**Background**
A toy maker wants a programmable educational toy robot for children of primary school age. It is a small humanoid that a child drives with a handset, steers by gestures, poses by hand, and teaches short routines of moves. Parents expect it to run on a table or a smooth floor without help and to survive rough handling.

**Goals**
- Travel forward at 0.1 m/s or more, turn on the spot either way, and look as if it walks.
- Swing its arms as it goes, talk and play sound, light its eyes, and record and replay moves.
- Let a child turn the head and pose arms, hands and legs. The knees bend by at least 100 degrees, and poses stay put.
- Hold a 10 g prop in either hand.
- Run for one hour of mixed play, at an average of 1.7 W.
- Take no harm when a child holds a moving part or forces a joint.

**Constraints**
- Standing height at most 290 mm; mass at most 450 g.
- Stand on both feet on a slope of 8 degrees, facing up or down it.
- Survive a fall of 0.7 m from a table.
- The maker's control electronics run at 3.7 V, and its handset sends infrared.
- Charge from a 5 V supply through a lead with a micro USB B plug, within three hours.
- The battery compartment follows EN IEC 62115: it opens only with a tool, and its screw stays with the cover.
- No wiring or gearing within a child's reach.
- 100,000 a year. This is a middle-priced toy, so every extra drive has to earn its place.
- The maker is a plastic toy moulder. Its tools should open straight, with side slides only where nothing else will do. Assembly is by hand, with screwdrivers and small presses.

---

## What the toy must carry and resist

I budget about 400 g: head 35, torso 105, arms 60, thighs 34, shins 40, boots 124. With these at about 231, 165, 155, 100, 58 and 17 mm above the floor, the centre of mass is about 107 mm up.

- **Arm held out level:** 30 g at 40 mm plus the 10 g prop at 83 mm gives 0.012 + 0.008 = 0.02 N m.
- **Leg held out straight:** thigh, shin and boot at 20, 61 and 83 mm give about 0.07 N m at the hip.
- **Slope of 8 degrees:** 0.4 × 9.81 × sin 8° = 0.55 N along the floor.
- **A child's hand** is the largest load and has no fixed value, so every drive and posed joint must slip before it breaks.

## Walking without lifting a foot

| Question | Option | Verdict |
|---|---|---|
| Travel | Powered hips, knees and ankles | Lifting one foot leaves the weight 35.5 mm beside the other ankle, whose drive must hold 3.9 N × 35.5 mm = 0.14 N m. A small gear motor gives 0.02. Out. |
| | Two motors in the torso, driving wheels in the feet | The drives would have to pass hips and knees that a child poses. Out. |
| | A gear motor and roller in each boot | Two drives, and the weight sits low. **Chosen** |
| Level soles | Ankles set by hand | Five degrees of error moves the weight 71 × sin 5° = 6 mm back, and the slope another 107 × tan 8° = 15 mm. The rear roller is only 19 mm behind the ankle. Out. |
| | Parallel links down the leg | The sole follows hip and knee. **Chosen** |
| Arm swing | Arm fixed to its drive | A child's pose would fight the gears. Out. |
| | Friction coupling at the shoulder | It passes on the swing and slips under a hand. **Chosen** |

Both rollers together make the toy glide; opposed, they turn it. Driven in turns at full and at 70% speed, they make a shuffle, in which the legs swing passively. A beam on the pelvis ties the legs, so one goes as far ahead as the other goes back and the body stays midway. It swings 7 degrees either way, which moves each boot 83 × sin 7° = 10 mm. Past its stops, the rollers turn the toy.

## One gear unit, used three times

A 130-size motor lies across the boot. Four spur stages of 10:30 teeth give 81:1, and the unit's three compound gears are identical. The same unit in the chest swings the arms.

- **Speed:** 0.8 × 11,800 / 81 = 117 rpm, which on a 22 mm tyre is 0.13 m/s.
- **Torque:** 0.00035 × 81 × 0.7 = 0.020 N m. On the slope one roller alone would need 0.55 N × 11 mm = 0.006.
- **Clutch:** a 6.7 N spring presses the last gear onto eight 45 degree ridges at a mean radius of 4.2 mm. With friction of 0.2 they slip at 6.7 × 4.2 × 1.5 = 42 N mm. I plan on 0.045 N m, against a stall torque of about 0.08.
- **Last teeth:** 0.045 N m at 7.5 mm is 6 N on a 2.2 mm face.

In the chest, two cranks of 2.4 mm radius stand half a turn apart. Each rocks a slotted lever whose pivot is 6.9 mm away, so the arms swing 20 degrees either way.

## Legs that a child can bend

Thigh and shin are 39 and 44 mm long between pivots. Each has a link beside it, on pins 6.5 mm from the joints. Two small cranks on the knee pin join the links, with a rubber ring between them that should slip at 0.15 N m. That is 23 N in a link that stands square to its crank, and up to 37 N at the ends of travel. A hand can therefore pose the leg past the ankle's range. A spring of about 5 N in each shin takes up the play of the links.

Rubber rings also hold the posed joints. I estimate 0.15 N m at the hip, 0.04 at the arm's lift and 0.03 at the elbow. Hip, knee and elbow rings are squeezed radially, so they don't push the shell halves apart.

## Pieces, materials and moulds

| Pieces | Material | Process, and what it asks |
|---|---|---|
| Head, torso, limb shells, boots, soles | ABS | Injection moulded halves with 1.5 mm walls and draft; the boot and toe cap need slides |
| Gears, gear cases, cranks, rollers, stride beam | Acetal | Moulded, the idler's gate trimmed flush; it slides well when greased |
| Pelvis cradle and plate, hip axles, stride levers, links, knee and ankle cranks | PA6-GF30 | Moulded; stiff at small sections |
| Visor; sensor window | PC | Moulded, smoked or infrared-clear |
| Eye reflectors | PS | Moulded, glossy |
| Tyres | Natural rubber | Pressed, then stretched on |
| Roller and arm axles | Steel C10C | Headed, then knurled for pressed parts |
| Clutch and ankle springs | Spring steel | Wound |
| Main and eye boards | FR4 | Etched and machine-placed |

At 100,000 a year the moulds pay. Ball and upper arm halves serve both sides. Caps, forearms, hands, thighs and their pads, shins, toe caps and hip axles need left and right tools, which is the price of their shapes.

## Power, senses and leads

A 3.7 V, 0.5 Ah pouch cell holds 1.85 Wh, or 1.09 hours at 1.7 W. Charging at 0.25 A takes about two hours, plus the taper at the end. The cell door hooks in with two tabs and closes with one screw, whose waisted shank keeps it in the door.

Motors, cell, speaker, switch, lamps, charging socket, pins, screws and rings are bought. Three infrared parts for gestures sit behind 5.8 mm openings in the chest, each in its own black tube, which shields the receiver from the emitters' direct light. The handset's receiver has a window above them.

Leads run inside the legs, close to the pivots, and through the hollow neck. Cell, charger, speaker and eyes each have their own plug. The three motors share a type; a mix-up does no harm and shows in the final test.

## Building it and opening it again

1. Build the gear units and close the boots on them.
2. Stack each leg in its outer shin half, lay in the lead, and close thigh and shin.
3. Set both legs on the pelvis cradle; add plate and beam.
4. Close hands, arms and head.
5. Screw the main board into the chest and the charging socket into the back. Lay the arm drive with the arms, then head and legs, in the back, plug the leads, and close the chest.
6. Fit the cell and its door.

Of the 51 screws, 49 are the same, so one driver bit serves most of the line. The cell changes through its door. The boots open by their own screws. The torso's screws give access to the main board and the arm drive, and free the neck, so that the head can be opened too.

## Check against the brief

- **Height:** met, 119 + 112.5 + 25.3 = 257 mm against 290.
- **Mass:** about 400 g by estimate; to be weighed.
- **Speed:** met by calculation in a glide, 0.13 m/s. The shuffle's 0.11 is for 3.7 V; a low cell can bring it under 0.1. With one roller driven at a time, the body would move at half the glide's speed, 0.07 m/s, and miss it. The controller's program therefore lets the other roller run on at 70% speed instead of stopping, which gives 0.13 × 1.7 / 2 = 0.11 m/s. The price is slower steps: one boot gains 40 mm on the other in 40 / (0.3 × 130) = 1 s, instead of 0.3. The shuffle is to be timed on a low cell, and the 70% raised if need be.
- **Turning and walking look:** to be tested on real floors.
- **Arm swing:** 20 degrees either way at the levers; not shown at the arms until the shoulder rings' grip is worked out.
- **Sound, eyes, gestures, handset and recorded moves:** provided for; to be tested.
- **Posing:** the head turns 76 degrees either way. The bend is met, with 112 degrees at the knee against 100. Staying put is missed, since a raised leg can sag by up to 14 degrees as the stride beam swings. Before release, the pelvis needs a small slide with which the child locks the beam for posing and frees it for the shuffle, so that the hip ring's 0.15 N m can hold the leg's 0.07; its room beside the beam has to be worked out. Holding is to be tested, since rubber relaxes.
- **10 g prop:** 0.02 N m against an estimated 0.04 at the arm's lift. An arm held ahead loads the shoulder ring as much, so its grip must exceed that too. The grip, and the geared drive's hold on a raised arm, are to be tested.
- **One hour:** 1.09 hours by calculation with a new cell. An early cut-off or ageing can use up that 9% margin, so it is to be tested; if it falls short, the bay must take a larger cell.
- **Held or forced parts:** clutches and rings slip, but a joint forced against its stop loads plastic ribs. Both are to be tested.
- **Slope:** with the weight over the ankles, the rear roller alone gives atan(19/107) = 10 degrees, and a heel skid 34 mm behind the ankle catches the toy beyond that. Facing down, the idler 37 mm ahead gives 19 degrees. There are no brakes, but the slope's 0.006 N m is only 0.006 / 81 = 0.00007 at the motors, against about 0.0002 of friction in each. To be tested.
- **Fall of 0.7 m:** to be tested.
- **3.7 V and micro USB:** met. Charging time is to be tested.
- **Battery compartment:** tool and captive screw provided; to be tested to the standard.
- **Wiring and gearing out of reach:** wiring and gears are enclosed; to be checked with test probes.
- **Cost:** not costed; to be worked out before the moulds are ordered.

Three weaknesses remain. With one leg raised the toy needs a steadying hand; I have yet to ask the toy maker whether that will do. After a leg is posed past the ankle's range, the boot must be set level again by hand. Five degrees of error can tip the toy onto its skids on the slope, so the knee's cranks need a click at level. The idler roller turns a few tenths of a millimetre from the sole, so trimming its gate flush is an extra step at the moulding press. The model doesn't yet include the slide that locks the beam, or that click.

design.py (build123d, millimetres) builds the pieces and their assembly, and ends with product, the parts list, where each made piece names the folder of its shop programs. Its other words: bodies: what moves as one, the first standing still; joins: how the copies of a body hold; joints: a tree, each at 0 in the pose drawn; loops: pins that close a linkage; couples: gears, screws, belts and cables; springs: their two ends; cables: drawn only; order: each copy with the way it comes from, and how far; show: about six seconds of the product at work; yearly: how many are made in a year; spec: the ratings, loads, sizes and flows of such a product; drives: what moves each axis; tools: tool points with their payload. Part 1 of 5:

FILE: design.py
"""Programmable toy robot: moulded shells, a gear motor in each boot and one in the chest."""

import math
from bisect import bisect
from functools import cache
from itertools import accumulate

from build123d import *


def slope(degrees):
    return math.tan(math.radians(degrees))


def polar(r, degrees, centre=(0, 0)):
    return centre[0] + r * math.cos(math.radians(degrees)), centre[1] + r * math.sin(math.radians(degrees))


def symmetric(points):
    """An outline from its right half, given from the bottom up."""
    return [*points, *((-u, *rest) for u, *rest in points[::-1] if u)]


def mirrored(points, s):
    """An outline on the side s."""
    return [(s * u, *rest) for u, *rest in points[::s]]


def oblong(u0, u1, v0, v1, r=0):
    return [(u0, v0, r), (u1, v0, r), (u1, v1, r), (u0, v1, r)]


def centred(rows):
    """Rows (z, half width, front, back, n) of a body that is the same left and right."""
    return [(z, -half, half, *rest) for z, half, *rest in rows]


# ---- Shells, screws and friction pivots
WALL = 1.5
RIB = 1.2
STOP_T = 1.8
DRAFT = 1.0
SHUT_OFF = 4.0  # the draft of an edge that runs on where the mould's halves meet
CORNER_R = 0.6  # inside corners between loaded walls
REACH = 45  # a boss, rib or opening that runs out to the skin
SCREW_D, SCREW_PITCH, SCREW_L, SCREW_HEAD, PILOT, SCREW_HOLE = 2.2, 0.8, 6.5, 4.2, 1.7, 2.5  # thread-forming pan-head screw
BOSS_D, SPIGOT_D, SPIGOT_H = 4.6, 4.2, 1.0  # a boss's spigot locates the other half
WELL_D, WELL_BORE, WELL_SEAT = 7.2, 4.8, 2.4  # the screw's head bears WELL_SEAT from the seam
RING_CORD, RING_GAP = 1.5, 1.25  # friction rings are squeezed by a sixth
THICK_CORD, THICK_GAP = 2, 1.5  # the rings of shoulder and knee are squeezed by a quarter
LAND = 2.7  # the true length of a fit; the rest of a pin or bore has draft
PLAY, PRESS, GLUE = 0.15, 0.08, 0.08  # clearance a side in moulded pivots; interference over a knurl; play of a cemented peg
FACE_GAP = RING_GAP - PLAY  # a ring between two faces first takes up the pivot's end play
PIN_FIT = 0.06  # steel pins lie loose in their holes, shut in at both ends
SWIVEL_L, SWIVEL_FLANGE = 3.7, 1.5  # a flanged peg that is trapped between two halves
PEG_R, PEG_BORE_R = 4.6, 1.3  # the swivel of wrist and upper arm
FRONTAL, SAGITTAL, FLOOR = Plane.XZ, Plane.YZ, Plane.XY  # the seams: outlines on them are (x, z), (y, z) and (x, y)
FRONT, BACK, OUTER, INNER, LEFT, RIGHT = 1, -1, 1, -1, 1, -1

# ---- Head, about its middle
HEAD_ROWS = centred([(-25, 27.8, 23.5, 23.5, 2.7), (0, 28.2, 24, 24, 2.7), (23.6, 27.8, 23.5, 23.5, 2.7)])
HEAD_ENDS = dict(bottom=(17, "dome"), top=(17, "dome"))
HEAD_SCREWS = [(14, -17, 12.5), (-14, -17, 12.5), (10, 13.6, 17.5), (-10, 13.6, 17.5)]
EYE_X, EYE_Z, EYE_R = 13.2, -0.6, 11.8
VISOR_BRIDGE, VISOR_Y = (-8, 6.8), 12  # lower and upper edge between the eyes; its ends, ahead of the seam
VISOR_TAB, VISOR_TAB_T = oblong(-7, 7, -11.6, 10.6, 1.5), 1.3  # behind the face
MOUTH = symmetric([(0, -17.4, 4), (8.2, -16.2, 0.5), (9.2, -13.6, 0.5)])
MOUTH_DEPTH = 0.7
CROWN_R, CROWN_FOOT = 15, 17.8
CROWN_TOP = [(CROWN_R, 21.4), (13.5, 22.5), (11.5, 23.3), (9.3, 23.8), (8.8, 24.6), (6, 25), (3, 25.2), (0, 25.25)]
EAR_R, EAR_FOOT, EAR_Z, EAR_SEAT_R, EAR_SEAT_X = 9, 23.8, -0.5, 11.4, 27.9
EAR_TOP = [(EAR_R, 28.3), (8.2, 29), (6.2, 29.3), (5.8, 28.9), (5, 28.9), (4.6, 29.4), (0, 29.6)]
LUG_W, LUG_T, CROWN_LUG, EAR_LUG = 4, 1.3, 1.5, 2.6  # crown and ears are trapped in the seam by lugs
NECK_R, NECK_BORE_R, NECK_Z, NECK_LUG, NECK_LUG_H = 7.1, 4.4, -25.5, 2.2, 2.6
SPEAKER_Y, SPEAKER_Z, GRILLE_D = 16.6, -2.2, 2.2
REFLECTOR_Y, REFLECTOR_RIM, REFLECTOR_R, REFLECTOR_POCKET_R = 7.4, 11.6, 10.1, 4.4  # ahead of the seam
REFLECTOR_SCREWS = [(0, 14.5, 15.5), (0, -15.5, 15.5)]
EYE_BOARD, EYE_BOARD_Y, BOARD_T = (38, 14), 6.2, 1.2
EYE_SOCKET = (6.8, -6.7, -90)

# ---- Gear unit: x along its shafts, y from the motor to the axle, z away from its seat
MOTOR_D, MOTOR_FLATS, MOTOR_L, MOTOR_SHAFT, MOTOR_SHAFT_L, MOTOR_BOSS = 20.1, 15.1, 25, 2, 9, 6.1  # the standard can of a 130 motor
MOTOR_X, MOTOR_GRIP, MOTOR_RPM, MOTOR_TORQUE = 8.5, 9, 11800, 0.00035  # its front face; N m at best efficiency
MOTOR_EDGE_R = 2  # between the can's flats and its rounds
MOTOR_OHMS = 6.2  # the fine winding of toy gear motors: 0.07 A free, 0.6 A and 0.0014 N m stalled
MODULE, PINION_TEETH, WHEEL_TEETH, SHIFT, BACKLASH = 0.5, 10, 30, 0.4, 0.1
STAGE, CENTRES = WHEEL_TEETH / PINION_TEETH, MODULE * (PINION_TEETH + WHEEL_TEETH) / 2
WHEEL_W, PINION_W, GEAR_STEP = 2.2, 3.3, 2.8
AXLE_DROP, AXLE_D, GEAR_PIN_D, GEAR_PIN_L, GEAR_PIN_SEAT = 1.7, 3, 2, 10, 1.5
GEAR_PIN_PRESS = 0.015  # it only keeps the pins upright until the lid takes their other ends
SHAFTS = [(0, 0), (CENTRES, 0), (2 * CENTRES, 0), (3 * CENTRES, 0), (3 * CENTRES + math.sqrt(CENTRES**2 - AXLE_DROP**2), -AXLE_DROP)]
AXLE = SHAFTS[-1]
GEAR_X = [MOTOR_X + 2.3 - k * GEAR_STEP for k in range(3)]  # the pinion end of each compound gear
CASE_WALL, CASE_R = 1.2, 9.4
CASE_X = (MOTOR_X - 5.9, MOTOR_X + 9.3, MOTOR_X + 10.6)  # floor, seam, lid
CASE_WIDEST, LID_LEVELS = MOTOR_X + CASE_WALL - 0.05, [(CASE_X[1], 0.1), (CASE_X[1] + 0.5, 0.1), (CASE_X[2], 0.8)]
CASE_SCREWS = [(-6.6, 0), (2.5 * CENTRES, -8.9)]
CASE_TAB = (-1.2, 2 * CENTRES, 2)  # x and y of the mounting screw, thickness
LID_LIP = (1.2, 0.9)  # depth and thickness: it centres the lid in the case
CLUTCH_R, CLUTCH_X, CLUTCH_W, CLUTCH_SINK = 5.2, MOTOR_X - 4.4, 2.2, 0.6  # the hub, and how far it lies inside the clutch gear
CLUTCH_GEAR_X = CLUTCH_X + CLUTCH_W - CLUTCH_SINK
RIDGES, RIDGE_H, RIDGE_TOP, RIDGE_R = 8, 0.45, 0.5, (3.4, 5)  # flanks of 45 degrees on both sides
CLUTCH_SPRING = dict(wire=0.45, outer=4.1, active_coils=7, free_length=12, fitted_length=6.5, ends="closed")  # 6.7 N: the ridges slip at 0.045 N m either way
AXLE_COLLAR_X, AXLE_COLLAR_D, AXLE_COLLAR_W = CLUTCH_GEAR_X + WHEEL_W + CLUTCH_SPRING["fitted_length"], 4.1, 1.2  # the spring's seat
ROLLER_D, TYRE_T, ROLLER_X = 22, 2, (-15.5, 2.2)
ROLLER_AXLE_X, ARM_AXLE_X, AXLE_CHAMFER = (-15, 19), (-21.6, 21.6), 0.3
CRANK_X, CRANK_T, CRANK_PIN_D, CRANK_PIN_L = 19.5, 3.1, 2.6, 2.2
IDLER_D, IDLER_L, IDLER_PIN_L = 10, 14, 20

# ---- Torso, from the middle between the hips
CHEST_ROWS = centred([(23, 22.5, 19.5, 18.5, 2.8), (28, 23.5, 20.8, 19, 2.8), (34, 26, 23.5, 20, 2.7), (41, 29.6, 26, 21.5, 2.6), (49, 32.2, 27.6, 22, 2.7),
    (59, 33, 28, 22, 2.9), (66, 33, 27.2, 22, 3.1), (86.8, 32.8, 25.4, 21.5, 3.2)])
CHEST_TOP = (13, "dome")
BELT_ROWS = centred([(12.6, 11, 11, 9, 2.6), (13.4, 25.3, 22.3, 20.3, 2.6), (14.3, 26.2, 23.2, 21.2, 2.6), (21.2, 26.4, 23.4, 21.4, 2.6),
    (22.2, 25.6, 22.6, 20.6, 2.6), (22.5, 24.9, 22, 20, 2.6), (25, 24.7, 21.8, 19.9, 2.7), (26.3, 23.8, 21, 19.2, 2.8), (26.8, 19, 16, 15, 2.8)])
BELT_ROOM = centred([(14.1, 10, 10, 8, 2.6), (14.8, 24, 21, 19, 2.6), (15.4, 24.7, 21.7, 19.7, 2.6), (20.4, 24.8, 21.8, 19.8, 2.6), (21, 24.2, 21.2, 19.2, 2.6),
    (21.6, 23.4, 20.5, 18.5, 2.6), (24, 23.2, 20.3, 18.4, 2.7), (24.8, 22.6, 19.8, 18, 2.8), (25.3, 18, 15, 14, 2.8)])
PELVIS_ROWS = centred([(-9.6, 14.9, 16, 12.6, 2.4), (0, 15.1, 18.5, 12.8, 2.2), (16, 15.3, 20, 13, 2.2)])
PELVIS_BOTTOM = (4.5, "dome")
CODPIECE, CODPIECE_LEVELS = symmetric([(5.5, -7.4, 3), (9.8, 1, 4), (10.8, 17, 3)]), [(0, 0), (17.5, 0.35), (22.4, 2.6)]
SHOULDER_Z, SHOULDER_X, SOCKET_R, SHOULDER_R = 70, 34.7, 15.4, 5
CHEST_RECESS = symmetric([(4.6, 27.4, 0.5), (4.6, 44, 1), (15, 49.5, 9), (15, 63, 9), (11.5, 67.5, 0.8), (25, 79, 1), (22, 92, 0.5)])
RECESS_DEPTH = 1.4
SENSOR_Z, SENSOR_PITCH, SENSOR_D, SENSOR_DOME = 58, 9.8, 5.8, [(14.3, 23.9), (12, 25.3), (9, 26.6), (6, 27.5), (3, 28), (0, 28.2)]
WINDOW_Z, WINDOW_W, WINDOW_FOOT = 66, 6.6, (22.2, 23.4)
HOOD_BAR, HOOD_BORE, HOOD_TOPS = (19.4, 20.6), 3.9, (25.6, 26.7, 25.6)  # a black tube screens each infrared part
HOOD_PLAY = (0.24, GLUE, 0.24)  # the middle tube centres the hood; the outer ones have room for the scatter of their pitch
HOOD_CLEAR = 2.5  # the tubes begin so far over the board, above the flanges of the 3 mm (T-1) parts
HOOD_SKIRT_D, HOOD_SKIRT_BORE = 7, 5.1
HOOD_NOTCH_W, HOOD_NOTCH_H = 3.2, 0.9  # in the skirt; it faces neither emitter
CLASP, CLASP_LEVELS, CLASP_STEP = oblong(-3.3, 3.3, 36, 43.6, 0.9), [(19.5, -0.2), (25.2, 0), (26.2, 0.7)], (40.6, 25.6)  # z and face of its sunken upper end
CLASP_WING, CLASP_WING_H = [(5.2, 28.4, 0.4), (8.4, 31.6, 0.8), (9.2, 37.6, 0.8), (7, 40, 0.8), (5.2, 40, 0.4)], 0.5  # a raised plate on either side of it
WAIST_LUG, WAIST_LUG_LEVELS = [(22.5, 27.6, 0), (25.6, 28.4, 1), (27, 33, 1), (24.5, 34, 0)], [(0, 0), (4, 0.1), (5, 0.7)]  # on the seam, above the belt
BUTTON_Z, BUTTON_FLANGE, BUTTON_FACE = 19.6, 21.2, 25.8
BUTTON_GATE_FLAT = 0.5  # the flange's upper edge stands back, so that the gate's stub clears the chest
BUTTON = symmetric([(0, BUTTON_Z - 6.2, 3), (4.3, BUTTON_Z - 1, 4), (4.3, BUTTON_Z + 3.9, 2.2)])
COLLAR_FIN = [(0, 91.5), (3.4, 91.2), (15, 78)]  # (y, z) along its top, beside the head
COLLAR_X = (23.4, 26)
COLLAR_PANEL, COLLAR_PANEL_Y = symmetric([(0, 75.4, 14), (9.4, 78.6, 9), (14.8, 84.4, 3), (14.8, 92, 0.5)]), 10.5
COLLAR_PEGS, PEG_D, COLLAR_SEAM = [(4.6, 80.2), (-4.6, 80.2)], 2.5, 0.04
TORSO_SCREWS = [(16, 80, 15), (-16, 80, 15), (26, 47, 16), (-26, 47, 16)]
HEAD_Z, NECK_RANGE = 112.5, 76
TURN_X, TURN_RANGE, HIP_AXLE_D, HIP_EYE_H = 10, 30, 10, 3
PLATE_Z, PLATE_T, TURN_POST_D, POST_SOCKET = HIP_EYE_H + RING_GAP, 2, 5.2, 1  # cradle and plate hold the hip axles between them
YOKE_DEPTH, YOKE_RIB_X = {FRONT: 11.5, BACK: 7.8}, (6.6, 8.4)
YOKE = symmetric([(8.9, -YOKE_DEPTH[FRONT], 1), (TURN_X + 4, -2.2, 4), (TURN_X + 4, 2.2, 4), (8.9, YOKE_DEPTH[BACK], 1)])
PLATE = symmetric([(8.9, -YOKE_DEPTH[FRONT], 1), (8.9, -6.4, 1), (TURN_X + 4, -2.2, 3), (TURN_X + 4, 2.2, 4), (8.9, YOKE_DEPTH[BACK], 1), (6, YOKE_DEPTH[BACK], 0.5),
    (5, 10.2, 0.8)])  # the legs' leads rise in its front notches
KEEL, KEEL_H = oblong(-TURN_X - 2, TURN_X + 2, -2.4, 2.4, 2.3), 1.3  # it stiffens the cradle under its posts
TAIL_L, TAIL_HALF = 8.4, 2.6  # each axle's tail swings between two blocks of the cradle
BLOCK_Y = {FRONT: 9.4, BACK: 5.6}  # the blocks' outer faces
PELVIS_SCREW, PELVIS_SCREW_L = (0, 0.5, 20), 22  # it draws chest and back against the blocks
# The stride beam lies across the pelvis plate, with a pin on each leg's turning axis. A lever on each hip axle forks round that pin, so that one leg
# goes as far ahead as the other goes back, and the body stays midway between the boots. Past the beam's stops, opposed rollers turn the toy.
STRIDE_SWING = 7  # either way: a boot slides 10 ahead of the hip, and 10 behind it
RUN_ON = 0.7  # the slower roller's share of the other's speed in the shuffle; if it stopped, the toy would move at half speed
BEAM_Z, BEAM_PIN_D, BEAM_PIN_Z, BEAM_POST_D = (11.6, 13.7), 4.4, 8.3, 4.4
BEAM_TAIL_L, BEAM_TAIL_HALF, BEAM_STOP_T, BEAM_STOP_H = 10, 1.5, 2.2, 3
BOARD_Y = 15.2  # the main board's front
BOARD_OUTLINE = symmetric([(11.2, 15.6, 0.8), (11.2, 29, 1), (16.5, 34, 1), (16.5, 76.5, 2)])
BOARD_SCREWS = [(11.5, 38.5, 21.6), (-11.5, 38.5, 21.6), (0, 73, 21.2)]
SOCKETS = {  # side-entry sockets on the main board's back: x and z of the mouth, and the way it faces
    "left roller": (7.1, 15.9, -90), "charger": (0, 15.9, -90), "right roller": (-7.1, 15.9, -90), "arm crank": (-16.2, 52.2, 180),
    "cell": (-16.2, 65, 180), "speaker": (-8, 76.2, 90), "eyes": (8, 76.2, 90),
}
CELL_PLUG, CELL_PLUG_AT, CELL_PLUG_Y = (5.9, 4.5, 10), (-10, 60.5), 12.2  # a JST PH plug in its socket lies in a seat under the cell
CELL_WAY, CELL_HOLE_L = (4.8, 48.6, 73.6), 6.4  # the channel of its leads: width and ends; the board's plug passes the hole in its floor
ARM_UNIT = (4, 26.2)  # y and z of the motor that swings the arms
ARM_SWING = 20
CRANK_OFFSET = (ARM_UNIT[0] - AXLE[1], ARM_UNIT[1] + AXLE[0] - SHOULDER_Z)
CRANK_REACH = math.hypot(*CRANK_OFFSET)
CRANK_R = round(CRANK_REACH * math.sin(math.radians(ARM_SWING)), 1)
SHOULDER_RING_D = 5  # the ring's bore; it passes the swing to the arm, and slips under a hand
ROCKER_X, ROCKER_T, ROCKER_HUB, COUPLING_R = CRANK_X + CRANK_T + 0.1, 2.2, 6.4, SHOULDER_RING_D / 2 + THICK_GAP - PLAY
SHOULDER_RING_X = ROCKER_X + ROCKER_T + 2.6
PACK, PACK_Y = oblong(-18.5, 18.5, 21.8, 78.4, 7.6), 26.2  # the cell's housing on the back
DOOR, DOOR_SCREW = oblong(-15.6, 15.6, 26.2, 76, 5.4), (0, 72.4, 13.6)
DOOR_TAB_X, DOOR_TAB_W, DOOR_TAB_L, DOOR_TILT = (-6, 6), 4, 1.8, 30  # two tabs hook under the housing's lower rim, and it swings shut
DOOR_SINK, DOOR_CUP_D = 1.9, 7  # the screw's head lies under its face
DOOR_SCREW_L, DOOR_NECK_D, DOOR_NECK_L = 10, 1.5, 5.4  # the screw threads itself through the door and stays in it by its neck, as EN IEC 62115 asks
BAY, BAY_FLOOR = oblong(-13.2, 13.2, 29.4, 67.4, 1.5), 17.3
CELL, FOAM = (25, 37, 6), (10, 30, 2)  # pouch cell 602535; the door presses it 0.6 into the pad
USB_Z, USB_SHELL, USB_BOARD, USB_MOUTH = 17.8, (7.5, 2.6, 5.2), (21, 5, 1.2), 21.2  # the sizes of a micro USB B socket
USB_SCREWS, USB_GUARD = [(8.4, USB_Z, 22), (-8.4, USB_Z, 22)], 23.2  # their bosses stand out on either side of the plug

# ---- Left arm: each link from its pivot, x outward, z up along it
ARM_X = 48.6
CAP_ROOT = SHOULDER_X + 0.1 - ARM_X
SHOULDER_PEG_L = SHOULDER_X - 0.1 - ROCKER_X - ROCKER_T
CAP_DOME = [(15.3, CAP_ROOT + 1.2), (15.6, -7.5), (15.5, -3), (14.7, 2), (13, 6.3), (10.3, 9.6), (6.5, 11.9), (0, 13)]  # (radius, x)
CAP_BOSS = [(13.4, 8), (11.6, 12.6), (9.4, 16), (8.2, 17.2), (7.2, 17.6)]  # (radius, height); it runs down to the seam as a drum
CAP_PLATE = [(-20, 7.5, 0), (-6, 7.5, 0), (-2, 10, 0), (14, 3.5, 0), (20, 3.5, 0), (20, 25, 0), (-20, 25, 0)]  # the raised plate on top
CAP_WEB, CAP_WEB_LEVELS = [(CAP_ROOT + 1.5, -4.5, 1), (0, -10, 1), (0, 10.5, 1), (CAP_ROOT + 1.5, 6, 1)], [(10, 0), (14.9, 0.1), (15.9, 1.1)]  # it blends the boss into the root
DISC_D, DISC_SEAT = 9.8, 16.6
LIFT_RANGE = (15, 80)
BALL_R, BALL_FLAT, ARM_NECK_R, TWIST_Z = 10.4, 7.2, 5.4, -17.2
UPPER_ARM = 31
CUFF = [(11.2, 0.9), (12, 1.7), (11.9, 4.6), (10.4, 6.6)]  # (radius, down from the swivel)
KNUCKLE, KNUCKLE_HALF = symmetric([(6, -UPPER_ARM - 7, 6.2), (8.6, TWIST_Z - 3, 2)]), 7.2
ELBOW_LUG_R, ELBOW_HALF, ELBOW_RING_R = 6.6, 12.4, 4.5
ELBOW_RING_Y, ELBOW_SEAT_D, ELBOW_SEAT_Y = 8.2, 9.6, 9.1  # a ring on the rear trunnion holds the elbow: its middle, and bore and floor of its seat in the forearm
FOREARM = 30
FOREARM_OUTLINE = [(-10, -FOREARM, 4), (10.4, -FOREARM, 4), (13.8, -14, 30), (12, 3, 3.6), (-3.6, -2.5, 6), (-15, -15.4, 3.8)]
FOREARM_LEVELS = [(0, 0), (6, 0.2), (9.4, 0.9), (11.3, 2.1), (12, 3.5)]
FOREARM_SCREWS = [(0, -17, 10.6)]
ELBOW_RANGE = (-12, 80)
PALM = [(-5.5, -12.6, 3), (-2.4, -15.4, 3), (-2.4, -20, 1), (13, -22.2, 3), (15, -10.6, 5), (9, -0.3, 5), (-13, -0.3, 5), (-14.2, -10.4, 1.2)]
PALM_LEVELS = [(0, 0), (5.6, 0.15), (5.9, 0.7), (8.8, 0.85), (10.8, 2.4)]  # the back of the hand stands proud
FINGERS = [(-10.4, -28.4, 2.2), (-4, -35.4, 2.6), (7.4, -32.8, 3), (13, -23.4, 3), (10.2, -15.4, 1), (0, -15.4, 1), (-1.4, -23.2, 2)]
FINGER_LEVELS = [(0, 0.18), (0.4, 0), (4.8, 0.1), (5.4, 0.9), (9, 1), (10.2, 1.9)]  # four fingers side by side
KNUCKLE_BOSS = (3.4, -20.4)
HAND_FACET, HAND_FACET_DEPTH = [(-4.4, -10.2, 0), (0.6, -18.4, 0), (6.6, -18.4, 0), (9.6, -6.6, 0)], 1.7  # it dips from its upper edge to the knuckle
HAND_PLATE, HAND_PLATE_H = symmetric([(4, -19.4, 0.5), (8.2, -12, 0.5), (8.6, -5.4, 0.5)]), 0.7  # (y, z), on the back of the hand
HAND_SCREWS = [(5, -10.5, 8.6)]
THUMB_PIVOT, THUMB_PIN_D, THUMB_HALF, THUMB_RANGE = (-10, -8.4), 3, 4, (-20, 35)
THUMB = [(-7.4, -16.6, 2), (-1.8, -16.6, 1.5), (-2.4, -9, 3), (-1.4, -5, 2), (1, -2, 0), (-1, 2.2, 0), (-5.2, 3.3, 0.8), (-8.6, -2.4, 3), (-10.2, -9.4, 3)]

# ---- Left leg: each link from its upper pivot, x outward, z up along it
LEG_X, THIGH, SHIN, FOOT_X, ANKLE_Z = 30.5, 39, 44, 5, 36
HIP_RANGE, KNEE_RANGE, ANKLE_RANGE = (-17, 84), 112, (-43, 22)
SLIP_RANGE = [ANKLE_RANGE[1] - HIP_RANGE[1] + knee for knee in (0, KNEE_RANGE)]  # between the knee's cranks: from a straight leg held out, on through the knee's range
LINK_R, THIGH_LINK_ANGLE, SHIN_LINK_ANGLE = 6.5, -32, -8  # the parallel links' pins lie behind the pivots
LEG_PIN_D, LINK_EYE_R, LINK_T, LINK_X, SHIN_LINK_X = 3, 2.7, 2.6, 1.3, 4.4  # the knuckle's walls keep both links on the cranks' pins
CRANK_CUP_D, CRANK_CUP_FLOOR, CRANK_CUP_H, CRANK_RING, CRANK_RING_GAP = 10, 1.4, 4, (7, 2), 1.5
KNEE_CRANK_X = 0.2 - LINK_X
ANKLE_CRANK_X, CRANK_RING_X = KNEE_CRANK_X + CRANK_CUP_FLOOR + 0.1, KNEE_CRANK_X + (CRANK_CUP_FLOOR + CRANK_CUP_H) / 2
# A spring in each shin lifts the heel with 5 N: it keeps links, pins and stride beam on one side of their play, so that the body doesn't rock
ANKLE_SPRING, SPRING_X, SPRING_POST = dict(wire=0.45, outer=3.6, active_coils=29, free_length=14, ends="hooks"), 2.2, (0.5, -19)  # its hooks are 3.1 inside
THIGH_ROWS = [(-35, -16, 7.5, 18.6, 18.8, 3.8), (-30, -15.8, 8.4, 16.8, 18.8, 3.8), (-24, -15, 10.6, 12.4, 18.6, 3.7), (-19, -14.2, 11.6, 10.2, 15.4, 3.6),
    (-13, -13.2, 11.8, 8.4, 14.1, 3.5), (-5, -12, 11.7, 6.6, 14, 3.6), (11.5, -11.5, 11.5, 4.6, 14, 3.6)]
THIGH_TOP = (11.5, "barrel")
THIGH_CUT = [(-22, -50, 0), (16, -50, 0), (16, -18, 0), (5.5, -31.4, 0), (-22, -33, 0)]  # its lower end
THIGH_SCREWS, THIGH_DOWEL = [(-3.6, -13.2, 6.6)], (-3.6, -24, 10)  # from the inner side, behind the pelvis
HIP_FLANGE, HIP_FLANGE_R, HIP_ARM_HALF, HIP_STUB_D, HIP_STUB_END = (-7.8, -4.1), 7, 2.3, 4.6, 2.6
HIP_FLAT = 3.4  # the motor's lead runs along a flat on the axle's front
SLEEVE_D, LEVER_X, FORK_Z, FORK_HALF = 12.5, (-15.9, -14.2, -12.6, -8), (8.8, 10.8), 5  # the stride lever: upright, flange and sleeve
HIP_RING_X, HIP_RING_SEAT_D = -11.6, 14.9  # the ring holds the thigh on the sleeve with 0.15 N m, and a hand poses it
KNEE_R, KNEE_HALF, KNEE_BOSS_X, KNEE_SLOT, KNEE_SLOT_TOP = 8.3, 9.3, 18.8, (-4.2, 7.2), 14.5
KNEE_RING_D, KNEE_RING_X, KNEE_SEAT_X = 8, 10.7, 11.9  # a ring on the thigh's spigot holds the knee: its bore, its middle, and the floor of its seat in the shin
LEAD_WAY = 1.3  # between the thigh link's eye and the shin, where the motor's lead passes
KNEE_DOG, KNEE_SLACK, KNEE_DOG_R = (252, 312), 0.8, (6, KNEE_R + 0.1)  # a dog in the shin runs in a notch of the knuckle: its angles and radii
PAD = [(-8, -26.5, 3), (6.2, -26.5, 3), (7.6, 3.4, 4), (-7.2, 3.4, 4)]
PAD_TOP = ((3.4, 10.6), (-26.5, 18.4))  # (z, x) of its outer face
PAD_PEGS, PAD_PEG_X, PAD_SEAM = [(3, -9.5), (3, -19)], 3.8, 0.05
SHIN_ROWS = [(-50, -16, 19, 26.2, 16.2, 3.2), (-44, -17, 19, 26.4, 16.4, 3.2), (-39, -16.2, 19, 26.3, 16.3, 3.1), (-33, -13.4, 18.4, 26, 15.7, 3),
    (-27, -12.8, 17, 25.2, 15, 2.8), (-20, -12.8, 12.8, 22.4, 14.8, 2.7), (-13, -13.2, 8.4, 17.6, 15.6, 2.8), (-8.5, -15.4, 6.2, 17, 17, 3),
    (0, -16.4, 5.6, 17.2, 17.2, 3)]
SHIN_CUT = [(-24, -60, 0), (24, -60, 0), (24, -44.4, 0), (0, -46.5, 0), (-24, -45, 0)]  # its lower edge; it leans as a shut-off must
SHELF = [(-24, -3.6, 0), (12, -2.6, 0), (12, 6, 0), (-24, 6, 0)]  # its top
SHIN_SCREWS = {INNER: [(-7.6, -17, 15)], OUTER: [(12.2, -27.5, 9.5)]}  # one from each side
ANKLE_R, ANKLE_HALF, ANKLE_PIN_L, KNEE_PIN_L = 11, 24.6, 45, 32
SHIN_BANDS = [(17.9, 5, 14), (17.3, 11.5, 19.5)]  # stepped bands round the front of the ankle: radius, inward, outward
SHIN_ARCH, SHIN_ARCH_H = [(-17, -39.2, 0), (25, -39.2, 0), (17, -28.6, 12), (0, -27.6, 0), (-12, -28.4, 8)], 0.6  # (x, z) of the raised panel above them
SHELF_BEVEL, DISC_LINE = 1, (1.2, 0.4)  # width and depth of the line that runs ahead across the discs of knee and ankle
BOOT_ROWS = centred([(-45.5, 26.4, 20.6, 0, 2.5), (-23, 26.4, 24.4, 0, 2.6), (-17, 26.1, 28, 0, 2.5), (-9, 25.6, 23.4, 0, 3.2), (0, 25.1, 19.9, 0, 4.6),
    (14, 24.6, 19.6, 0, 4.8), (38, 24.2, 19.4, 0, 4.8)])  # along y from under the ankle
BOOT_ENDS = dict(bottom=(19.5, "dome"), top=(12, "dome"))
ANKLE_GAP = [(-13.6, 22.6, 3), (-3.6, 22.6, 2), (-3, 40, 0), (-19.2, 40, 0), (-18.4, 28.6, 8)]  # (y, z), across the instep: the shin dips into it
SEAM_Z, SOLE_Z = 7, 1.8
BOOT_SEAM = FLOOR.offset(SEAM_Z)
SOLE_LEVELS = [(SEAM_Z, -0.3), (3.6, 0.05), (SOLE_Z, 1.5)]  # (z, inset)
TOE_EDGE = symmetric([(32, -60, 0), (32, -21, 0), (22.4, -23, 6), (12, -27.5, 14)])
TOE_WING = [(-60, SEAM_Z - 2, 0), (-15, SEAM_Z - 2, 0), (-16.6, 20.6, 2.5), (-30, 22.2, 0), (-60, 22.2, 0)]  # (y, z), along the boot's sides
TOE_GROOVES, TOE_GROOVE_Z, TOE_SEAM = (-18.5, -11.5, -4.5, 4.5, 11.5, 18.5), 15, 0.1
TOE_PORT, TOE_PORT_D = (-20, 11.5), 3.6  # a round port in the inner front
DOME, DOME_LEVELS = oblong(-16.4, 16.4, -12.6, 13.8, 8), [(23.4, -0.3), (ANKLE_Z, 0), (ANKLE_Z + 4.5, 1), (ANKLE_Z + 8.5, 3.2), (ANKLE_Z + 11, 6)]
DOME_SLOT_HALF, DOME_LIPS = 4.9, [(-14, ANKLE_Z + 5.3, 0), (15, ANKLE_Z + 3.7, 0), (15, 55, 0), (-14, 55, 0)]  # (y, z): the slot's ends are blunt
DOME_SLOT = oblong(-DOME_SLOT_HALF, DOME_SLOT_HALF, -10.4, 12, 1)
FOOT_UNIT = (19 - AXLE[0], ROLLER_D / 2 + AXLE_DROP)  # y and z of the boot's motor
IDLER_Y, IDLER_WEB_X = -37.4, 7.5
SKID, SKID_Z = oblong(-3.5, 3.5, 33.6, 35.2, 0.7), 0.6  # catches the heel when the toy leans back
BOOT_SCREWS = [(-18, -1, 16), (8, 32.4, 12)]  # heights above the seam
TOE_SCREWS = [(13.6, -36.2, 12), (-13.6, -36.2, 12)]

# ---- Bought parts
TACT_W, TACT_BODY_H, TACT_FREE_H, TACT_BUTTON, TACT_STROKE = 6, 3.5, 5, 3, 1
TACT_PRELOAD = 0.3  # the button keeps the plunger so far in, and neither rattles nor switches
TACT_H, TACT_TRAVEL = TACT_FREE_H - TACT_PRELOAD, TACT_STROKE - TACT_PRELOAD
LED_D, LED_H = 3, 5.2
SPEAKER_D = 28  # outside diameter
SPEAKER_H = 5  # depth over all
SPEAKER_RIM = 2  # width of the gasket on the rim
SPEAKER_RIM_H = 0.6  # gasket thickness
SPEAKER_TRAY = 2.6  # basket depth, rim to floor
SPEAKER_FLOOR = 22  # diameter of the basket's floor
SPEAKER_CUP = 13.5  # magnet cup diameter
SPEAKER_VENT = 2.2  # vents in the floor

NECK_POSE = 22
POSE = {
    LEFT: dict(turn=27, hip=17, knee=0, shoulder=-12, lift=54, twist=66, elbow=40, wrist=-42, thumb=0),
    RIGHT: dict(turn=2, hip=72, knee=110, shoulder=58, lift=46, twist=12, elbow=74, wrist=-18, thumb=0),
}
HIP_Z = ANKLE_Z + (THIGH + SHIN) * math.cos(math.radians(POSE[LEFT]["hip"]))

# ---- Wiring
WIRE_D, CELL_WIRE_D = 0.8, 1.2  # 28 and 24 AWG, PVC
SOCKET_Y, SH_PITCH, GH_PITCH, PH_PITCH = BOARD_T - BOARD_Y + 2, 1, 1.25, 2
HANK_Y = SOCKET_Y + 5  # the leads' spare length lies between the main board's sockets and the arm drive


# ---- Bodies that the pieces are built from
def outline(plane, points, height=0, inset=0):
    """A closed wire through corners (u, v, radius), anticlockwise, moved inward by inset."""
    corners = [Vector(u, v) for u, v, _ in points]
    ways = [(b - a).normalized() for a, b in zip(corners, corners[1:] + corners[:1])]
    edges, ends = [], []
    for k, corner in enumerate(corners):
        before, after = ways[k - 1], ways[k]
        turn = math.atan2(before.cross(after).Z, before.dot(after))
        inward = Vector(-(before + after).Y, (before + after).X).normalized()
        corner = corner + inward * (inset / math.cos(turn / 2))
        r = points[k][2] and max(points[k][2] - inset * math.copysign(1, turn), 0.3)
        run, bulge = r * math.tan(abs(turn) / 2), math.copysign(r / math.cos(turn / 2) - r, turn)
        ends.append([plane.from_local_coords((p.X, p.Y, height)) for p in (corner - before * run, corner + inward * bulge, corner + after * run)])
    for k, (start, middle, end) in enumerate(ends):
        if points[k][2]:
            edges.append(Edge.make_three_point_arc(start, middle, end))
        edges.append(Edge.make_line(end, ends[(k + 1) % len(ends)][0]))
    return Wire(edges)


def pad(plane, points, levels, side=1, smooth=False):
    """An outline lofted through levels (height, inset) on one side of a plane."""
    return Solid.make_loft([outline(plane, points, side * height, inset) for height, inset in levels], ruled=not smooth)


def hollow(levels, wall):
    """The levels of the room inside a pad: it starts behind the seam and ends one wall under the top."""
    lean = [math.atan2(b[1] - a[1], b[0] - a[0]) for a, b in zip(levels, levels[1:])] + [math.pi / 2]
    inner = [(levels[0][0] - 1, levels[0][1] + wall - math.tan(lean[0]))]
    for (height, inset), a, b in zip(levels[1:], lean, lean[1:]):
        shift = wall / math.cos((b - a) / 2)
        inner.append((height - shift * math.sin((a + b) / 2), inset + shift * math.cos((a + b) / 2)))
    return inner


def prism(plane, points, start, end, side=1, draft=DRAFT):
    """An outline extruded from start to end; it narrows on its way by draft."""
    return pad(plane, points, [(start, 0), (end, abs(end - start) * slope(draft))], side)


def rib(plane, u0, u1, v0, v1, side, start=0, end=REACH):
    return prism(plane, oblong(min(u0, u1), max(u0, u1), min(v0, v1), max(v0, v1)), start, end, side, -0.6)


def turned(plane, at, profile, side=1):
    """A profile (radius, height) revolved about the plane's normal through at."""
    face = Face(Wire.make_polygon([plane.from_local_coords((at[0] + r * 0.6, at[1] + r * 0.8, side * h)) for r, h in profile]))
    return Solid.revolve(face, 360, Axis(plane.from_local_coords((*at, 0)), plane.z_dir))


def post(plane, at, d, start, end, side=1, draft=0.0):
    return turned(plane, at, [(0, start), (d / 2, start), (d / 2 - abs(end - start) * slope(draft), end), (0, end)], side)


def land(plane, at, d, start, end, far, side=1, draft=-DRAFT):
    """A pin or bore that is true from start to end, where it fits, and has draft from there to far."""
    return turned(plane, at, [(0, start), (d / 2, start), (d / 2, end), (d / 2 - abs(far - end) * slope(draft), far), (0, far)], side)


def coned(plane, at, d, mouth, floor, cone):
    """A hole with a lead-in at its mouth."""
    r, way = d / 2, math.copysign(1, floor - mouth)
    return turned(plane, at, [(0, mouth - 0.1 * way), (r + cone + 0.1, mouth - 0.1 * way), (r, mouth + cone * way), (r, floor), (0, floor)])


def peg(plane, at, hole, root, tip):
    """A peg with a lead-in, which is cemented into a hole of that size."""
    r, way = (hole - GLUE) / 2, math.copysign(1, root - tip)
    rest = abs(root - tip) - LAND
    return turned(plane, at, [(0, tip), (r - 0.3, tip), (r, tip + 0.3 * way), (r, tip + LAND * way), (r + rest * slope(0.7), root), (0, root)])


def lying(plane, at, heading, profile, side, whole=False):
    """A profile (radius, length) revolved about a line in the seam, which starts at at: the half on that side, or all of it."""
    origin = plane.from_local_coords((*at, 0))
    along = plane.from_local_coords((*polar(1, heading, at), 0)) - origin
    across = plane.z_dir * -side if whole else (plane.z_dir * side).cross(along)
    face = Face(Wire.make_polygon([origin + along * length + across * r for r, length in profile]))
    return Solid.revolve(face, 360 if whole else 180, Axis(origin, along))


def section(plane, side, base, lean, z, u0, u1, high, n):
    """Half a section at z, u0 to u1 wide at the seam and high above it. n: 2 an ellipse, 3 full, 6 nearly square."""
    u, half, high = (u0 + u1) / 2, (u1 - u0) / 2, high - base
    lean = min(lean * high, 0.6 * half)
    turns = [k * math.pi / 200 for k in range(201)]
    rise = [math.sin(t) ** (2 / n) if 0 < k < 200 else 0 for k, t in enumerate(turns)]
    fine = [(u + (half - lean * r) * math.copysign(abs(math.cos(t)) ** (2 / n), math.cos(t)), z, side * (base + high * r)) for t, r in zip(turns, rise)]
    run = [0, *accumulate(math.dist(a, b) for a, b in zip(fine, fine[1:]))]
    spots = [(bisect(run, s := run[-1] * k / 12) - 1, s) for k in range(1, 12)]
    points = [fine[0], *([a + (b - a) * (s - run[i]) / (run[i + 1] - run[i]) for a, b in zip(fine[i], fine[i + 1])] for i, s in spots), fine[-1]]
    points = [plane.from_local_coords(tuple(p)) for p in points]
    ways = [(plane.z_dir * (way * side * high) - plane.x_dir * lean).normalized() * (run[-1] / 12) for way in (1, -1)]
    return Wire([Edge.make_spline(points, ways, parameters=list(range(13)), scale=False), Edge.make_line(points[-1], points[0])])


def closed_end(row, depth, how):
    """Rows that close an end over depth, as a "dome" or as a "barrel" round a pivot."""
    z, u0, u1, high, n = row
    u, shares = (u0 + u1) / 2, (0.12, 0.2, 0.3, 0.4, 0.5, 0.6, 0.7, 0.8, 0.87, 0.93, 0.97, 0.99, 1)
    return [(z + depth * (1 - math.sqrt(1 - f * f)), u + (u0 - u) * f, u + (u1 - u) * f, high * (f if how == "dome" else 1 - 1.3 * (1 - f) ** 4), n) for f in shares]


def even(rows, count=20):
    """Rows at even steps, on curves that pass through the given ones and never overshoot them."""
    steps = [math.hypot(b[0] - a[0], max(abs(v - u) for u, v in zip(a[1:4], b[1:4]))) for a, b in zip(rows, rows[1:])]
    rates = [[(v - u) / h for u, v in zip(a, b)] for a, b, h in zip(rows, rows[1:], steps)]
    slopes = [rates[0], *([2 * p * q / (p + q) if p * q > 0 else 0 for p, q in zip(a, b)] for a, b in zip(rates, rates[1:])), rates[-1]]
    out = []
    for i in range(count):
        s, k = i * sum(steps) / (count - 1), 0
        while k < len(steps) - 1 and s > steps[k]:
            s, k = s - steps[k], k + 1
        t, h = s / steps[k], steps[k]
        out.append([(1 + 2 * t) * (1 - t) ** 2 * a + t * (1 - t) ** 2 * h * p + t * t * (3 - 2 * t) * b + t * t * (t - 1) * h * q
            for a, b, p, q in zip(rows[k], rows[k + 1], slopes[k], slopes[k + 1])])
    return out


def around(rows):
    return [(rows[max(k - 1, 0)], rows[min(k + 1, len(rows) - 1)]) for k in range(len(rows))]


def laid(rows, side, wall=0.0, bottom=None, top=None):
    """The rows of one half, one wall further in, with their ends closed and at even steps."""
    rows = [(z, u0, u1, one if side > 0 else other, n) for z, u0, u1, one, other, n in rows]
    rows = [(r[0], *(r[i] + wall * math.hypot(1, (b[i] - a[i]) / (b[0] - a[0])) * (1 if i == 1 else -1) for i in (1, 2, 3)), r[4])
        for r, (a, b) in zip(rows, around(rows))]
    for way, how in ((1, bottom), (-1, top)):
        first, *rest = rows[::way]
        first = (first[0] + way * (wall if how else -bool(wall)), *first[1:])
        rows = ((closed_end(first, way * (how[0] - wall), how[1]) if how else [first]) + rest)[::way]
    return even(rows)


def body(plane, rows, side, wall=0.0, **ends):
    """One half of a sculpted body, lofted through rows (v, u0, u1, depth on side 1, depth on side -1, n). With wall: the room inside it.
    bottom, top: (depth, "dome" or "barrel") closes that end; a room runs past an end that is left open."""
    rows = laid(rows, side, wall, **ends)
    steep = [min(math.hypot(1, max(abs(b[1] - a[1]), abs(b[2] - a[2])) / (b[0] - a[0])), 4) for a, b in around(rows)]
    return Solid.make_loft([section(plane, side, -bool(wall), slope(2) * s, *r) for r, s in zip(rows, steep)])


def stepped(plane, rows, side, base=0):
    """Like body(), with a crease at every row."""
    return Solid.make_loft([section(plane, side, base, slope(2), z, u0, u1, one if side > 0 else other, n) for z, u0, u1, one, other, n in rows], True)


def columns(plane, spots, side, wells):
    """What stands in a half's room at each screw: a well for the head, or a boss for the thread."""
    return [post(plane, at[:2], WELL_D if wells else BOSS_D, 0, REACH, side, -DRAFT) for at in spots]


def spigots(plane, spots, side):
    r = SPIGOT_D / 2
    return [turned(plane, at[:2], [(0, -SPIGOT_H), (r - 0.3, -SPIGOT_H), (r, 0.3 - SPIGOT_H), (r, 0.5), (0, 0.5)], side) for at in spots]


def pilots(plane, spots, side, start=-SPIGOT_H):
    """Pilot holes for spots (u, v, height of the hole's floor)."""
    return [post(plane, (u, v), PILOT + 0.1, start - 0.5, floor, side, 0.6) for u, v, floor in spots]


def well_bores(plane, spots, side):
    socket, hole, bore = SPIGOT_D / 2 + 0.1, SCREW_HOLE / 2, WELL_BORE / 2
    profile = [(0, -0.5), (socket, -0.5), (socket, SPIGOT_H), (hole, SPIGOT_H), (hole, WELL_SEAT), (bore, WELL_SEAT), (bore + REACH * slope(DRAFT), REACH), (0, REACH)]
    return [turned(plane, at[:2], profile, side) for at in spots]


def groove(r, middle, cord=RING_CORD, gap=RING_GAP):
    """The profile of the groove for a friction ring on a peg of radius r."""
    floor, half = r + PLAY - gap, cord * 2 / 3
    return [(r, middle - half), (floor, middle - (half - 0.15)), (floor, middle + (half - 0.15)), (r, middle + half)]


def swivel_peg(r, root):
    """The profile of a swivel's peg, from root inside its shell to its flange, open at both ends."""
    return [(r, root), *groove(r, SWIVEL_L / 2), (r, SWIVEL_L), (r + SWIVEL_FLANGE, SWIVEL_L + 0.1), (r + SWIVEL_FLANGE, SWIVEL_L + 1.3)]


def swivel_seat(r):
    """The profile of what a swivel's peg needs free in the shell that holds it."""
    wide, face = r + SWIVEL_FLANGE + 0.5, SWIVEL_L - PLAY
    return [(0, -3), (wide, -3), (wide, 0.25), (r + PLAY, PLAY), (r + PLAY, face), (wide, face + 0.05), (wide, face + 2), (0, face + 2.3)]


def wedge(angles, root, tip):
    """What lies between two angles round a leg's pivot, on the inner side; it narrows toward tip."""
    return prism(SAGITTAL, [(0, 0, 0), *((*polar(14, angle), 0) for angle in angles)], root, tip, INNER, 0.6)


def stop_outlines(centre, angles, half, r0, r1, thick=STOP_T):
    """Two stops, between which a dog that is 2 x half wide swings from one angle to the other."""
    stops = []
    for angle, way in zip(angles, (-1, 1)):
        edge = polar(half, angle + way * 90, centre)
        far = polar(thick, angle + way * 90, edge)
        stops.append([(*polar(along, angle, at), 0) for along, at in ((r0, edge), (r1, edge), (r1, far), (r0, far))][::way])
    return stops


def stop_ribs(centre, angles, half, r0, r1, start):
    """Such stops as ribs in an inner half."""
    return [prism(SAGITTAL, points, start, 20, INNER, -0.6) for points in stop_outlines(centre, angles, half, r0, r1)]


def screw_features(plane, spots, side, wells):
    """Inside a BuildPart: bores the wells of a half, or gives its bosses their spigots and pilot holes."""
    if wells:
        add(well_bores(plane, spots, side), mode=Mode.SUBTRACT)
    else:
        add(spigots(plane, spots, side))
        add(pilots(plane, spots, side), mode=Mode.SUBTRACT)


def right_hand(left_piece):
    with BuildPart() as piece:
        add(left_piece)
        mirror(about=Plane.YZ, mode=Mode.REPLACE)
    return piece.part


# ---- Head
@cache
def head_body(side, wall=0.0):
    return body(FRONTAL, HEAD_ROWS, side, wall, **HEAD_ENDS)


def goggles_outline(grow, depth):
    """Two eye circles and the arcs of the bridge that touch them."""
    r = EYE_R + grow
    arcs, touch = [], []
    for way, edge in zip((-1, 1), VISOR_BRIDGE):
        gap = abs(edge - EYE_Z) + grow
        hollow_r = (EYE_X**2 + gap**2 - r**2) / (2 * (r - gap))
        share = r / (r + hollow_r)
        x, z = EYE_X * (1 - share), EYE_Z + way * (gap + hollow_r) * share
        arcs.append([(-x, z), (0, EYE_Z + way * gap), (x, z)])
        touch.append((x, z))
    right, left = ([(s * touch[0][0], touch[0][1]), (s * (EYE_X + r), EYE_Z), (s * touch[1][0], touch[1][1])] for s in (1, -1))
    return Wire([Edge.make_three_point_arc(*(FRONTAL.from_local_coords((*p, depth)) for p in arc)) for arc in (arcs[0], right, arcs[1][::-1], left[::-1])])


def goggles(grow, start):
    """Their outline, drawn through the face from start on."""
    return Solid.make_loft([goggles_outline(grow + (VISOR_Y + 8 - depth) * slope(DRAFT), depth) for depth in (start, 29)], True)

def head_openings(side):
    """The seats of crown and ears with the notches for their lugs, and the way for the wires through the neck."""
    crown_r, ear_r = CROWN_R + 0.1, EAR_R + 0.1
    notches = [oblong(-crown_r - CROWN_LUG, crown_r + CROWN_LUG, CROWN_FOOT - 0.1, CROWN_FOOT + LUG_T + 0.1)]
    notches += [oblong(x - LUG_T / 2 - 0.1, x + LUG_T / 2 + 0.1, EAR_Z - ear_r - EAR_LUG - 0.9, EAR_Z + ear_r + EAR_LUG + 0.9)
        for x in (EAR_FOOT + LUG_T / 2, -EAR_FOOT - LUG_T / 2)]
    return [
        *(prism(FRONTAL, notch, -1, LUG_W / 2 + 0.1, side, 0) for notch in notches),
        lying(FRONTAL, (0, 0), 90, [(0, CROWN_FOOT - 0.7), (crown_r, CROWN_FOOT - 0.2), (crown_r, 30), (0, 31)], side, True),
        *(lying(FRONTAL, (0, EAR_Z), heading, [(0, EAR_FOOT - 0.6), (ear_r, EAR_FOOT - 0.2), (ear_r, 32), (0, 33)], side, True) for heading in (0, 180)),
        lying(FRONTAL, (0, NECK_Z), -90, [(0, -4), (NECK_BORE_R + 1, -3.8), (NECK_BORE_R, -1.5), (NECK_BORE_R, 8), (0, 8.5)], side, True),
    ]


def head_half(side, features, seat=None):
    """What face and head back share: skin, ear seats, neck, and the notched ribs for the lugs."""
    crown_rib, ear_rib = CROWN_R + 0.7, EAR_R + 1.6
    with BuildPart() as room:
        add(head_body(side, WALL))
        if seat:
            add(seat, mode=Mode.SUBTRACT)
            fillet(room.edges(Select.NEW), CORNER_R)
        add([rib(FRONTAL, s * crown_rib, s * (crown_rib + RIB), CROWN_FOOT - 1.8, 30, side) for s in (1, -1)], mode=Mode.SUBTRACT)
        add([rib(FRONTAL, s * (EAR_FOOT - 1.8), s * 32, EAR_Z + t * ear_rib, EAR_Z + t * (ear_rib + RIB), side) for s in (1, -1) for t in (1, -1)], mode=Mode.SUBTRACT)
        add(columns(FRONTAL, HEAD_SCREWS, side, side == BACK) + features, mode=Mode.SUBTRACT)
    with BuildPart() as half:
        add(head_body(side))
        add([lying(FRONTAL, (0, EAR_Z), heading, [(0, 22), (EAR_SEAT_R, 22), (EAR_SEAT_R, EAR_SEAT_X - 0.8), (EAR_SEAT_R - 0.8, EAR_SEAT_X),
            (0, EAR_SEAT_X + 0.9)], side) for heading in (0, 180)])
        collar = [(0, -2.4), (NECK_R + 1.8, -2.4), (NECK_R + 1.8, -0.15), *swivel_peg(NECK_R, 0), (0, SWIVEL_L + 1.8)]
        add(lying(FRONTAL, (0, NECK_Z), -90, collar, side))
        add(room.part, mode=Mode.SUBTRACT)
        add(head_openings(side), mode=Mode.SUBTRACT)
        screw_features(FRONTAL, HEAD_SCREWS, side, side == BACK)
    return half.part


def make_head_front():
    bosses = [post(FRONTAL, at[:2], BOSS_D, REFLECTOR_Y + RIB, REACH, FRONT, -DRAFT) for at in REFLECTOR_SCREWS]
    with BuildPart() as mouth:
        add(prism(FRONTAL, MOUTH, 10, 30, FRONT, 0))
        add(head_body(FRONT).moved(Pos(0, MOUTH_DEPTH, 0)), mode=Mode.SUBTRACT)
    with BuildPart() as face:
        add(head_half(FRONT, bosses))
        add([goggles(0.1, 9), mouth.part], mode=Mode.SUBTRACT)
        add(pilots(FRONTAL, REFLECTOR_SCREWS, FRONT, REFLECTOR_Y + RIB), mode=Mode.SUBTRACT)
        stop_z = NECK_Z - SWIVEL_L - PLAY
        skirt = [(NECK_BORE_R + 0.02, 1), (NECK_BORE_R + 2, 1), (NECK_BORE_R + 1.9, NECK_LUG_H + 0.05), (NECK_BORE_R + 0.02, NECK_LUG_H + 0.05)]
        add(lying(FRONTAL, (0, stop_z), -90, skirt, FRONT))
        add(prism(FRONTAL, oblong(-NECK_LUG, NECK_LUG, stop_z - NECK_LUG_H, stop_z), NECK_BORE_R + 0.9, NECK_R + SWIVEL_FLANGE + 2.2, FRONT, 0.5))  # the neck's stop
    return face.part


def make_head_back():
    centre, r = (0, SPEAKER_Z), SPEAKER_D / 2
    seat = turned(FRONTAL, centre, [(r - 1, SPEAKER_Y), (r + 0.3, SPEAKER_Y), (r + 0.7, 30), (r - 1.4, 30)], BACK)
    guides = [rib(FRONTAL, s * (r + 0.15), s * (r + 2.4), SPEAKER_Z - RIB / 2, SPEAKER_Z + RIB / 2, BACK, SPEAKER_Y - 2, 24) for s in (1, -1)]
    guides += [rib(FRONTAL, -RIB / 2, RIB / 2, SPEAKER_Z + s * (r + 0.15), SPEAKER_Z + s * (r + 2.4), BACK, SPEAKER_Y - 2, 24) for s in (1, -1)]
    grille = [centre, *(polar(4.6, 60 * k, centre) for k in range(6)), *(polar(9.2, 30 * k, centre) for k in range(12))]
    with BuildPart() as back:
        add(head_half(BACK, guides, seat))
        add([post(FRONTAL, at, GRILLE_D, SPEAKER_Y - 0.5, 30, BACK) for at in grille], mode=Mode.SUBTRACT)
    return back.part


def behind_visor():
    return head_body(FRONT, WALL).moved(Pos(0, VISOR_TAB_T, 0))


def make_visor():
    with BuildPart() as tab:
        add(head_body(FRONT, WALL).moved(Pos(0, 0.08, 0)))
        add(prism(FRONTAL, VISOR_TAB, 14, 30), mode=Mode.INTERSECT)
    with BuildPart() as visor:
        add(head_body(FRONT))
        add(goggles(0, VISOR_Y), mode=Mode.INTERSECT)
        add(tab.part)
        add(behind_visor(), mode=Mode.SUBTRACT)
    return visor.part


def trapped_cap(top, foot, lug, inside):
    """A round cap about z, with two lugs along x at its foot."""
    r = top[0][0]
    with BuildPart() as cap:
        with BuildSketch(Plane.XZ):
            Polygon((r - WALL, foot), (r, foot), (r - 0.06, top[0][1]), *top[1:], *inside, align=None)
        revolve(axis=Axis.Z)
        with BuildSketch(Plane.XY.offset(foot)):
            with GridLocations(2 * r + lug - 0.8, 1, 2, 1):
                Rectangle(lug + 0.8, LUG_W)
        extrude(amount=LUG_T)
    return cap.part


def make_crown():
    return trapped_cap(CROWN_TOP, CROWN_FOOT, CROWN_LUG, [(0, 23.7), (5.5, 23.5), (8.5, 22.5), (11, 21.9), (CROWN_R - WALL - 0.08, 20.8)])


def make_ear():
    return trapped_cap(EAR_TOP, EAR_FOOT, EAR_LUG, [(0, 27.9), (5, 27.6), (EAR_R - WALL - 0.08, 27.4)])


def make_eye_frame():
    """The black plate behind the visor: a rim for each reflector, and the eye board's boss."""
    back, front, rim, r = REFLECTOR_Y, REFLECTOR_Y + RIB, REFLECTOR_RIM, REFLECTOR_R
    eyes = [(s * EYE_X, EYE_Z) for s in (1, -1)]
    with BuildPart() as frame:
        with BuildSketch(FRONTAL.offset(back)):
            with Locations(*eyes):
                Circle(r + 0.1)
            with Locations((0, EYE_Z - 0.6)):
                RectangleRounded(2 * EYE_X + 10, 2 * r + 2, 5)
            with Locations((0, (REFLECTOR_SCREWS[0][1] + REFLECTOR_SCREWS[1][1]) / 2)):
                SlotCenterToCenter(REFLECTOR_SCREWS[0][1] - REFLECTOR_SCREWS[1][1], 5, rotation=90)
            with Locations(*(at[:2] for at in REFLECTOR_SCREWS)):
                Circle(SCREW_HOLE / 2, mode=Mode.SUBTRACT)
            with Locations(*eyes):
                Circle(REFLECTOR_POCKET_R, mode=Mode.SUBTRACT)
        extrude(amount=RIB)
        add([turned(FRONTAL, eye, [(r, front - 0.1), (r - 0.1, rim), (r - 1.1, rim), (r - 1.3, front - 0.1)]) for eye in eyes])
        add(post(FRONTAL, (0, EYE_Z), 4.3, front - 0.1, HEAD_ROWS[1][3] - WALL - VISOR_TAB_T - 0.1, FRONT, 0.6))  # holds the visor in its window
        add(post(FRONTAL, (0, EYE_Z), BOSS_D, back + 0.1, EYE_BOARD_Y, FRONT))
        add(pilots(FRONTAL, [(0, EYE_Z, 19.2)], FRONT, EYE_BOARD_Y), mode=Mode.SUBTRACT)
    return frame.part


def make_eye_reflector():
    """A dome round the lamp, in a ring of facets."""
    r, pocket, lamp = REFLECTOR_R - 1.4, REFLECTOR_POCKET_R, LED_D / 2 + 0.2
    with BuildPart() as reflector:
        with BuildSketch(Plane.XZ):
            Polygon((pocket, 0), (r, 0), (r, RIB), (pocket + 1.2, RIB), (pocket + 0.8, 2.3), (3.8, 3.5), (lamp, 3.5), (lamp, 2.3), (3.1, 2.3),
                (pocket - 0.3, 1.5), align=None)
        revolve(axis=Axis.Z)
        with BuildSketch(Plane.XY.offset(RIB)):
            with PolarLocations(r - 1.2, 16):
                Circle(0.95)
        extrude(amount=1.2, taper=10)
    return reflector.part


def make_eye_board():
    with BuildPart() as board:
        with BuildSketch():
            RectangleRounded(*EYE_BOARD, 2)
            Circle(SCREW_HOLE / 2, mode=Mode.SUBTRACT)
        extrude(amount=BOARD_T)
    return board.part


# ---- Gear unit
def gear_face(teeth, shift, tip):
    """Involute teeth, 20 degrees, with a tooth on +x."""
    pitch = MODULE * teeth / 2
    base, root = pitch * math.cos(math.radians(20)), pitch - MODULE * (1.25 - shift)
    involute = lambda r: math.tan(a := math.acos(min(base / r, 1))) - a
    thickness = MODULE * (math.pi / 2 + 2 * shift * slope(20)) - BACKLASH / 2
    half = lambda r: math.degrees(thickness / (2 * pitch) + involute(pitch) - involute(r))
    radii, edges = (root, (root + tip) / 2, tip), []
    for k in range(teeth):
        middle = 360 * k / teeth
        rising, falling = [polar(r, middle - half(r)) for r in radii], [polar(r, middle + half(r)) for r in radii[::-1]]
        edges += [Edge.make_three_point_arc(*rising), Edge.make_line(rising[-1], falling[0]), Edge.make_three_point_arc(*falling),
            Edge.make_line(falling[-1], polar(root, middle + 360 / teeth - half(root)))]
    return Face(Wire(edges))


def pinion_face():
    return gear_face(PINION_TEETH, SHIFT, MODULE * (PINION_TEETH / 2 + 0.8 + SHIFT))


def wheel_face():
    return gear_face(WHEEL_TEETH, -SHIFT, MODULE * (WHEEL_TEETH / 2 + 1 - SHIFT))


def make_motor_pinion():
    with BuildPart() as pinion:
        with BuildSketch():
            add(pinion_face())
            Circle((MOTOR_SHAFT - PRESS) / 2, mode=Mode.SUBTRACT)
        extrude(amount=PINION_W)
        chamfer(pinion.edges().filter_by(GeomType.CIRCLE).filter_by(lambda e: e.is_closed).sort_by(Axis.Z)[0], 0.2)
    return pinion.part


def make_compound_gear():
    with BuildPart() as gear:
        with BuildSketch():
            add(pinion_face())
        extrude(amount=PINION_W)
        with BuildSketch(Plane.XY.offset(PINION_W)):
            add(wheel_face())
        extrude(amount=WHEEL_W)
        Hole(GEAR_PIN_D / 2 + 0.06)
    return gear.part


def clutch_ridges(level, high, near, far):
    """A ring of radial ridges that stand on a level."""
    with BuildPart() as ridge:
        with BuildSketch(Plane.YZ.offset(near)):
            with Locations((0, level)):
                Trapezoid(RIDGE_TOP + 2 * RIDGE_H, high, 45, align=(Align.CENTER, Align.MIN))
        extrude(amount=far - near)
    return [ridge.part.rotate(Axis.Z, 360 * k / RIDGES) for k in range(RIDGES)]


def make_clutch_gear():
    """Loose on the axle: the spring presses its grooves onto the hub's ridges, and it rides over them when the axle is held."""
    with BuildPart() as gear:
        with BuildSketch():
            add(wheel_face())
        extrude(amount=WHEEL_W)
        with BuildSketch():
            Circle(CLUTCH_R + 0.2)
        extrude(amount=CLUTCH_SINK + 0.05, mode=Mode.SUBTRACT)
        add(clutch_ridges(CLUTCH_SINK, RIDGE_H + 0.05, RIDGE_R[0] - 0.2, RIDGE_R[1] + 0.2), mode=Mode.SUBTRACT)
        Hole(AXLE_D / 2 + 0.06)
    return gear.part
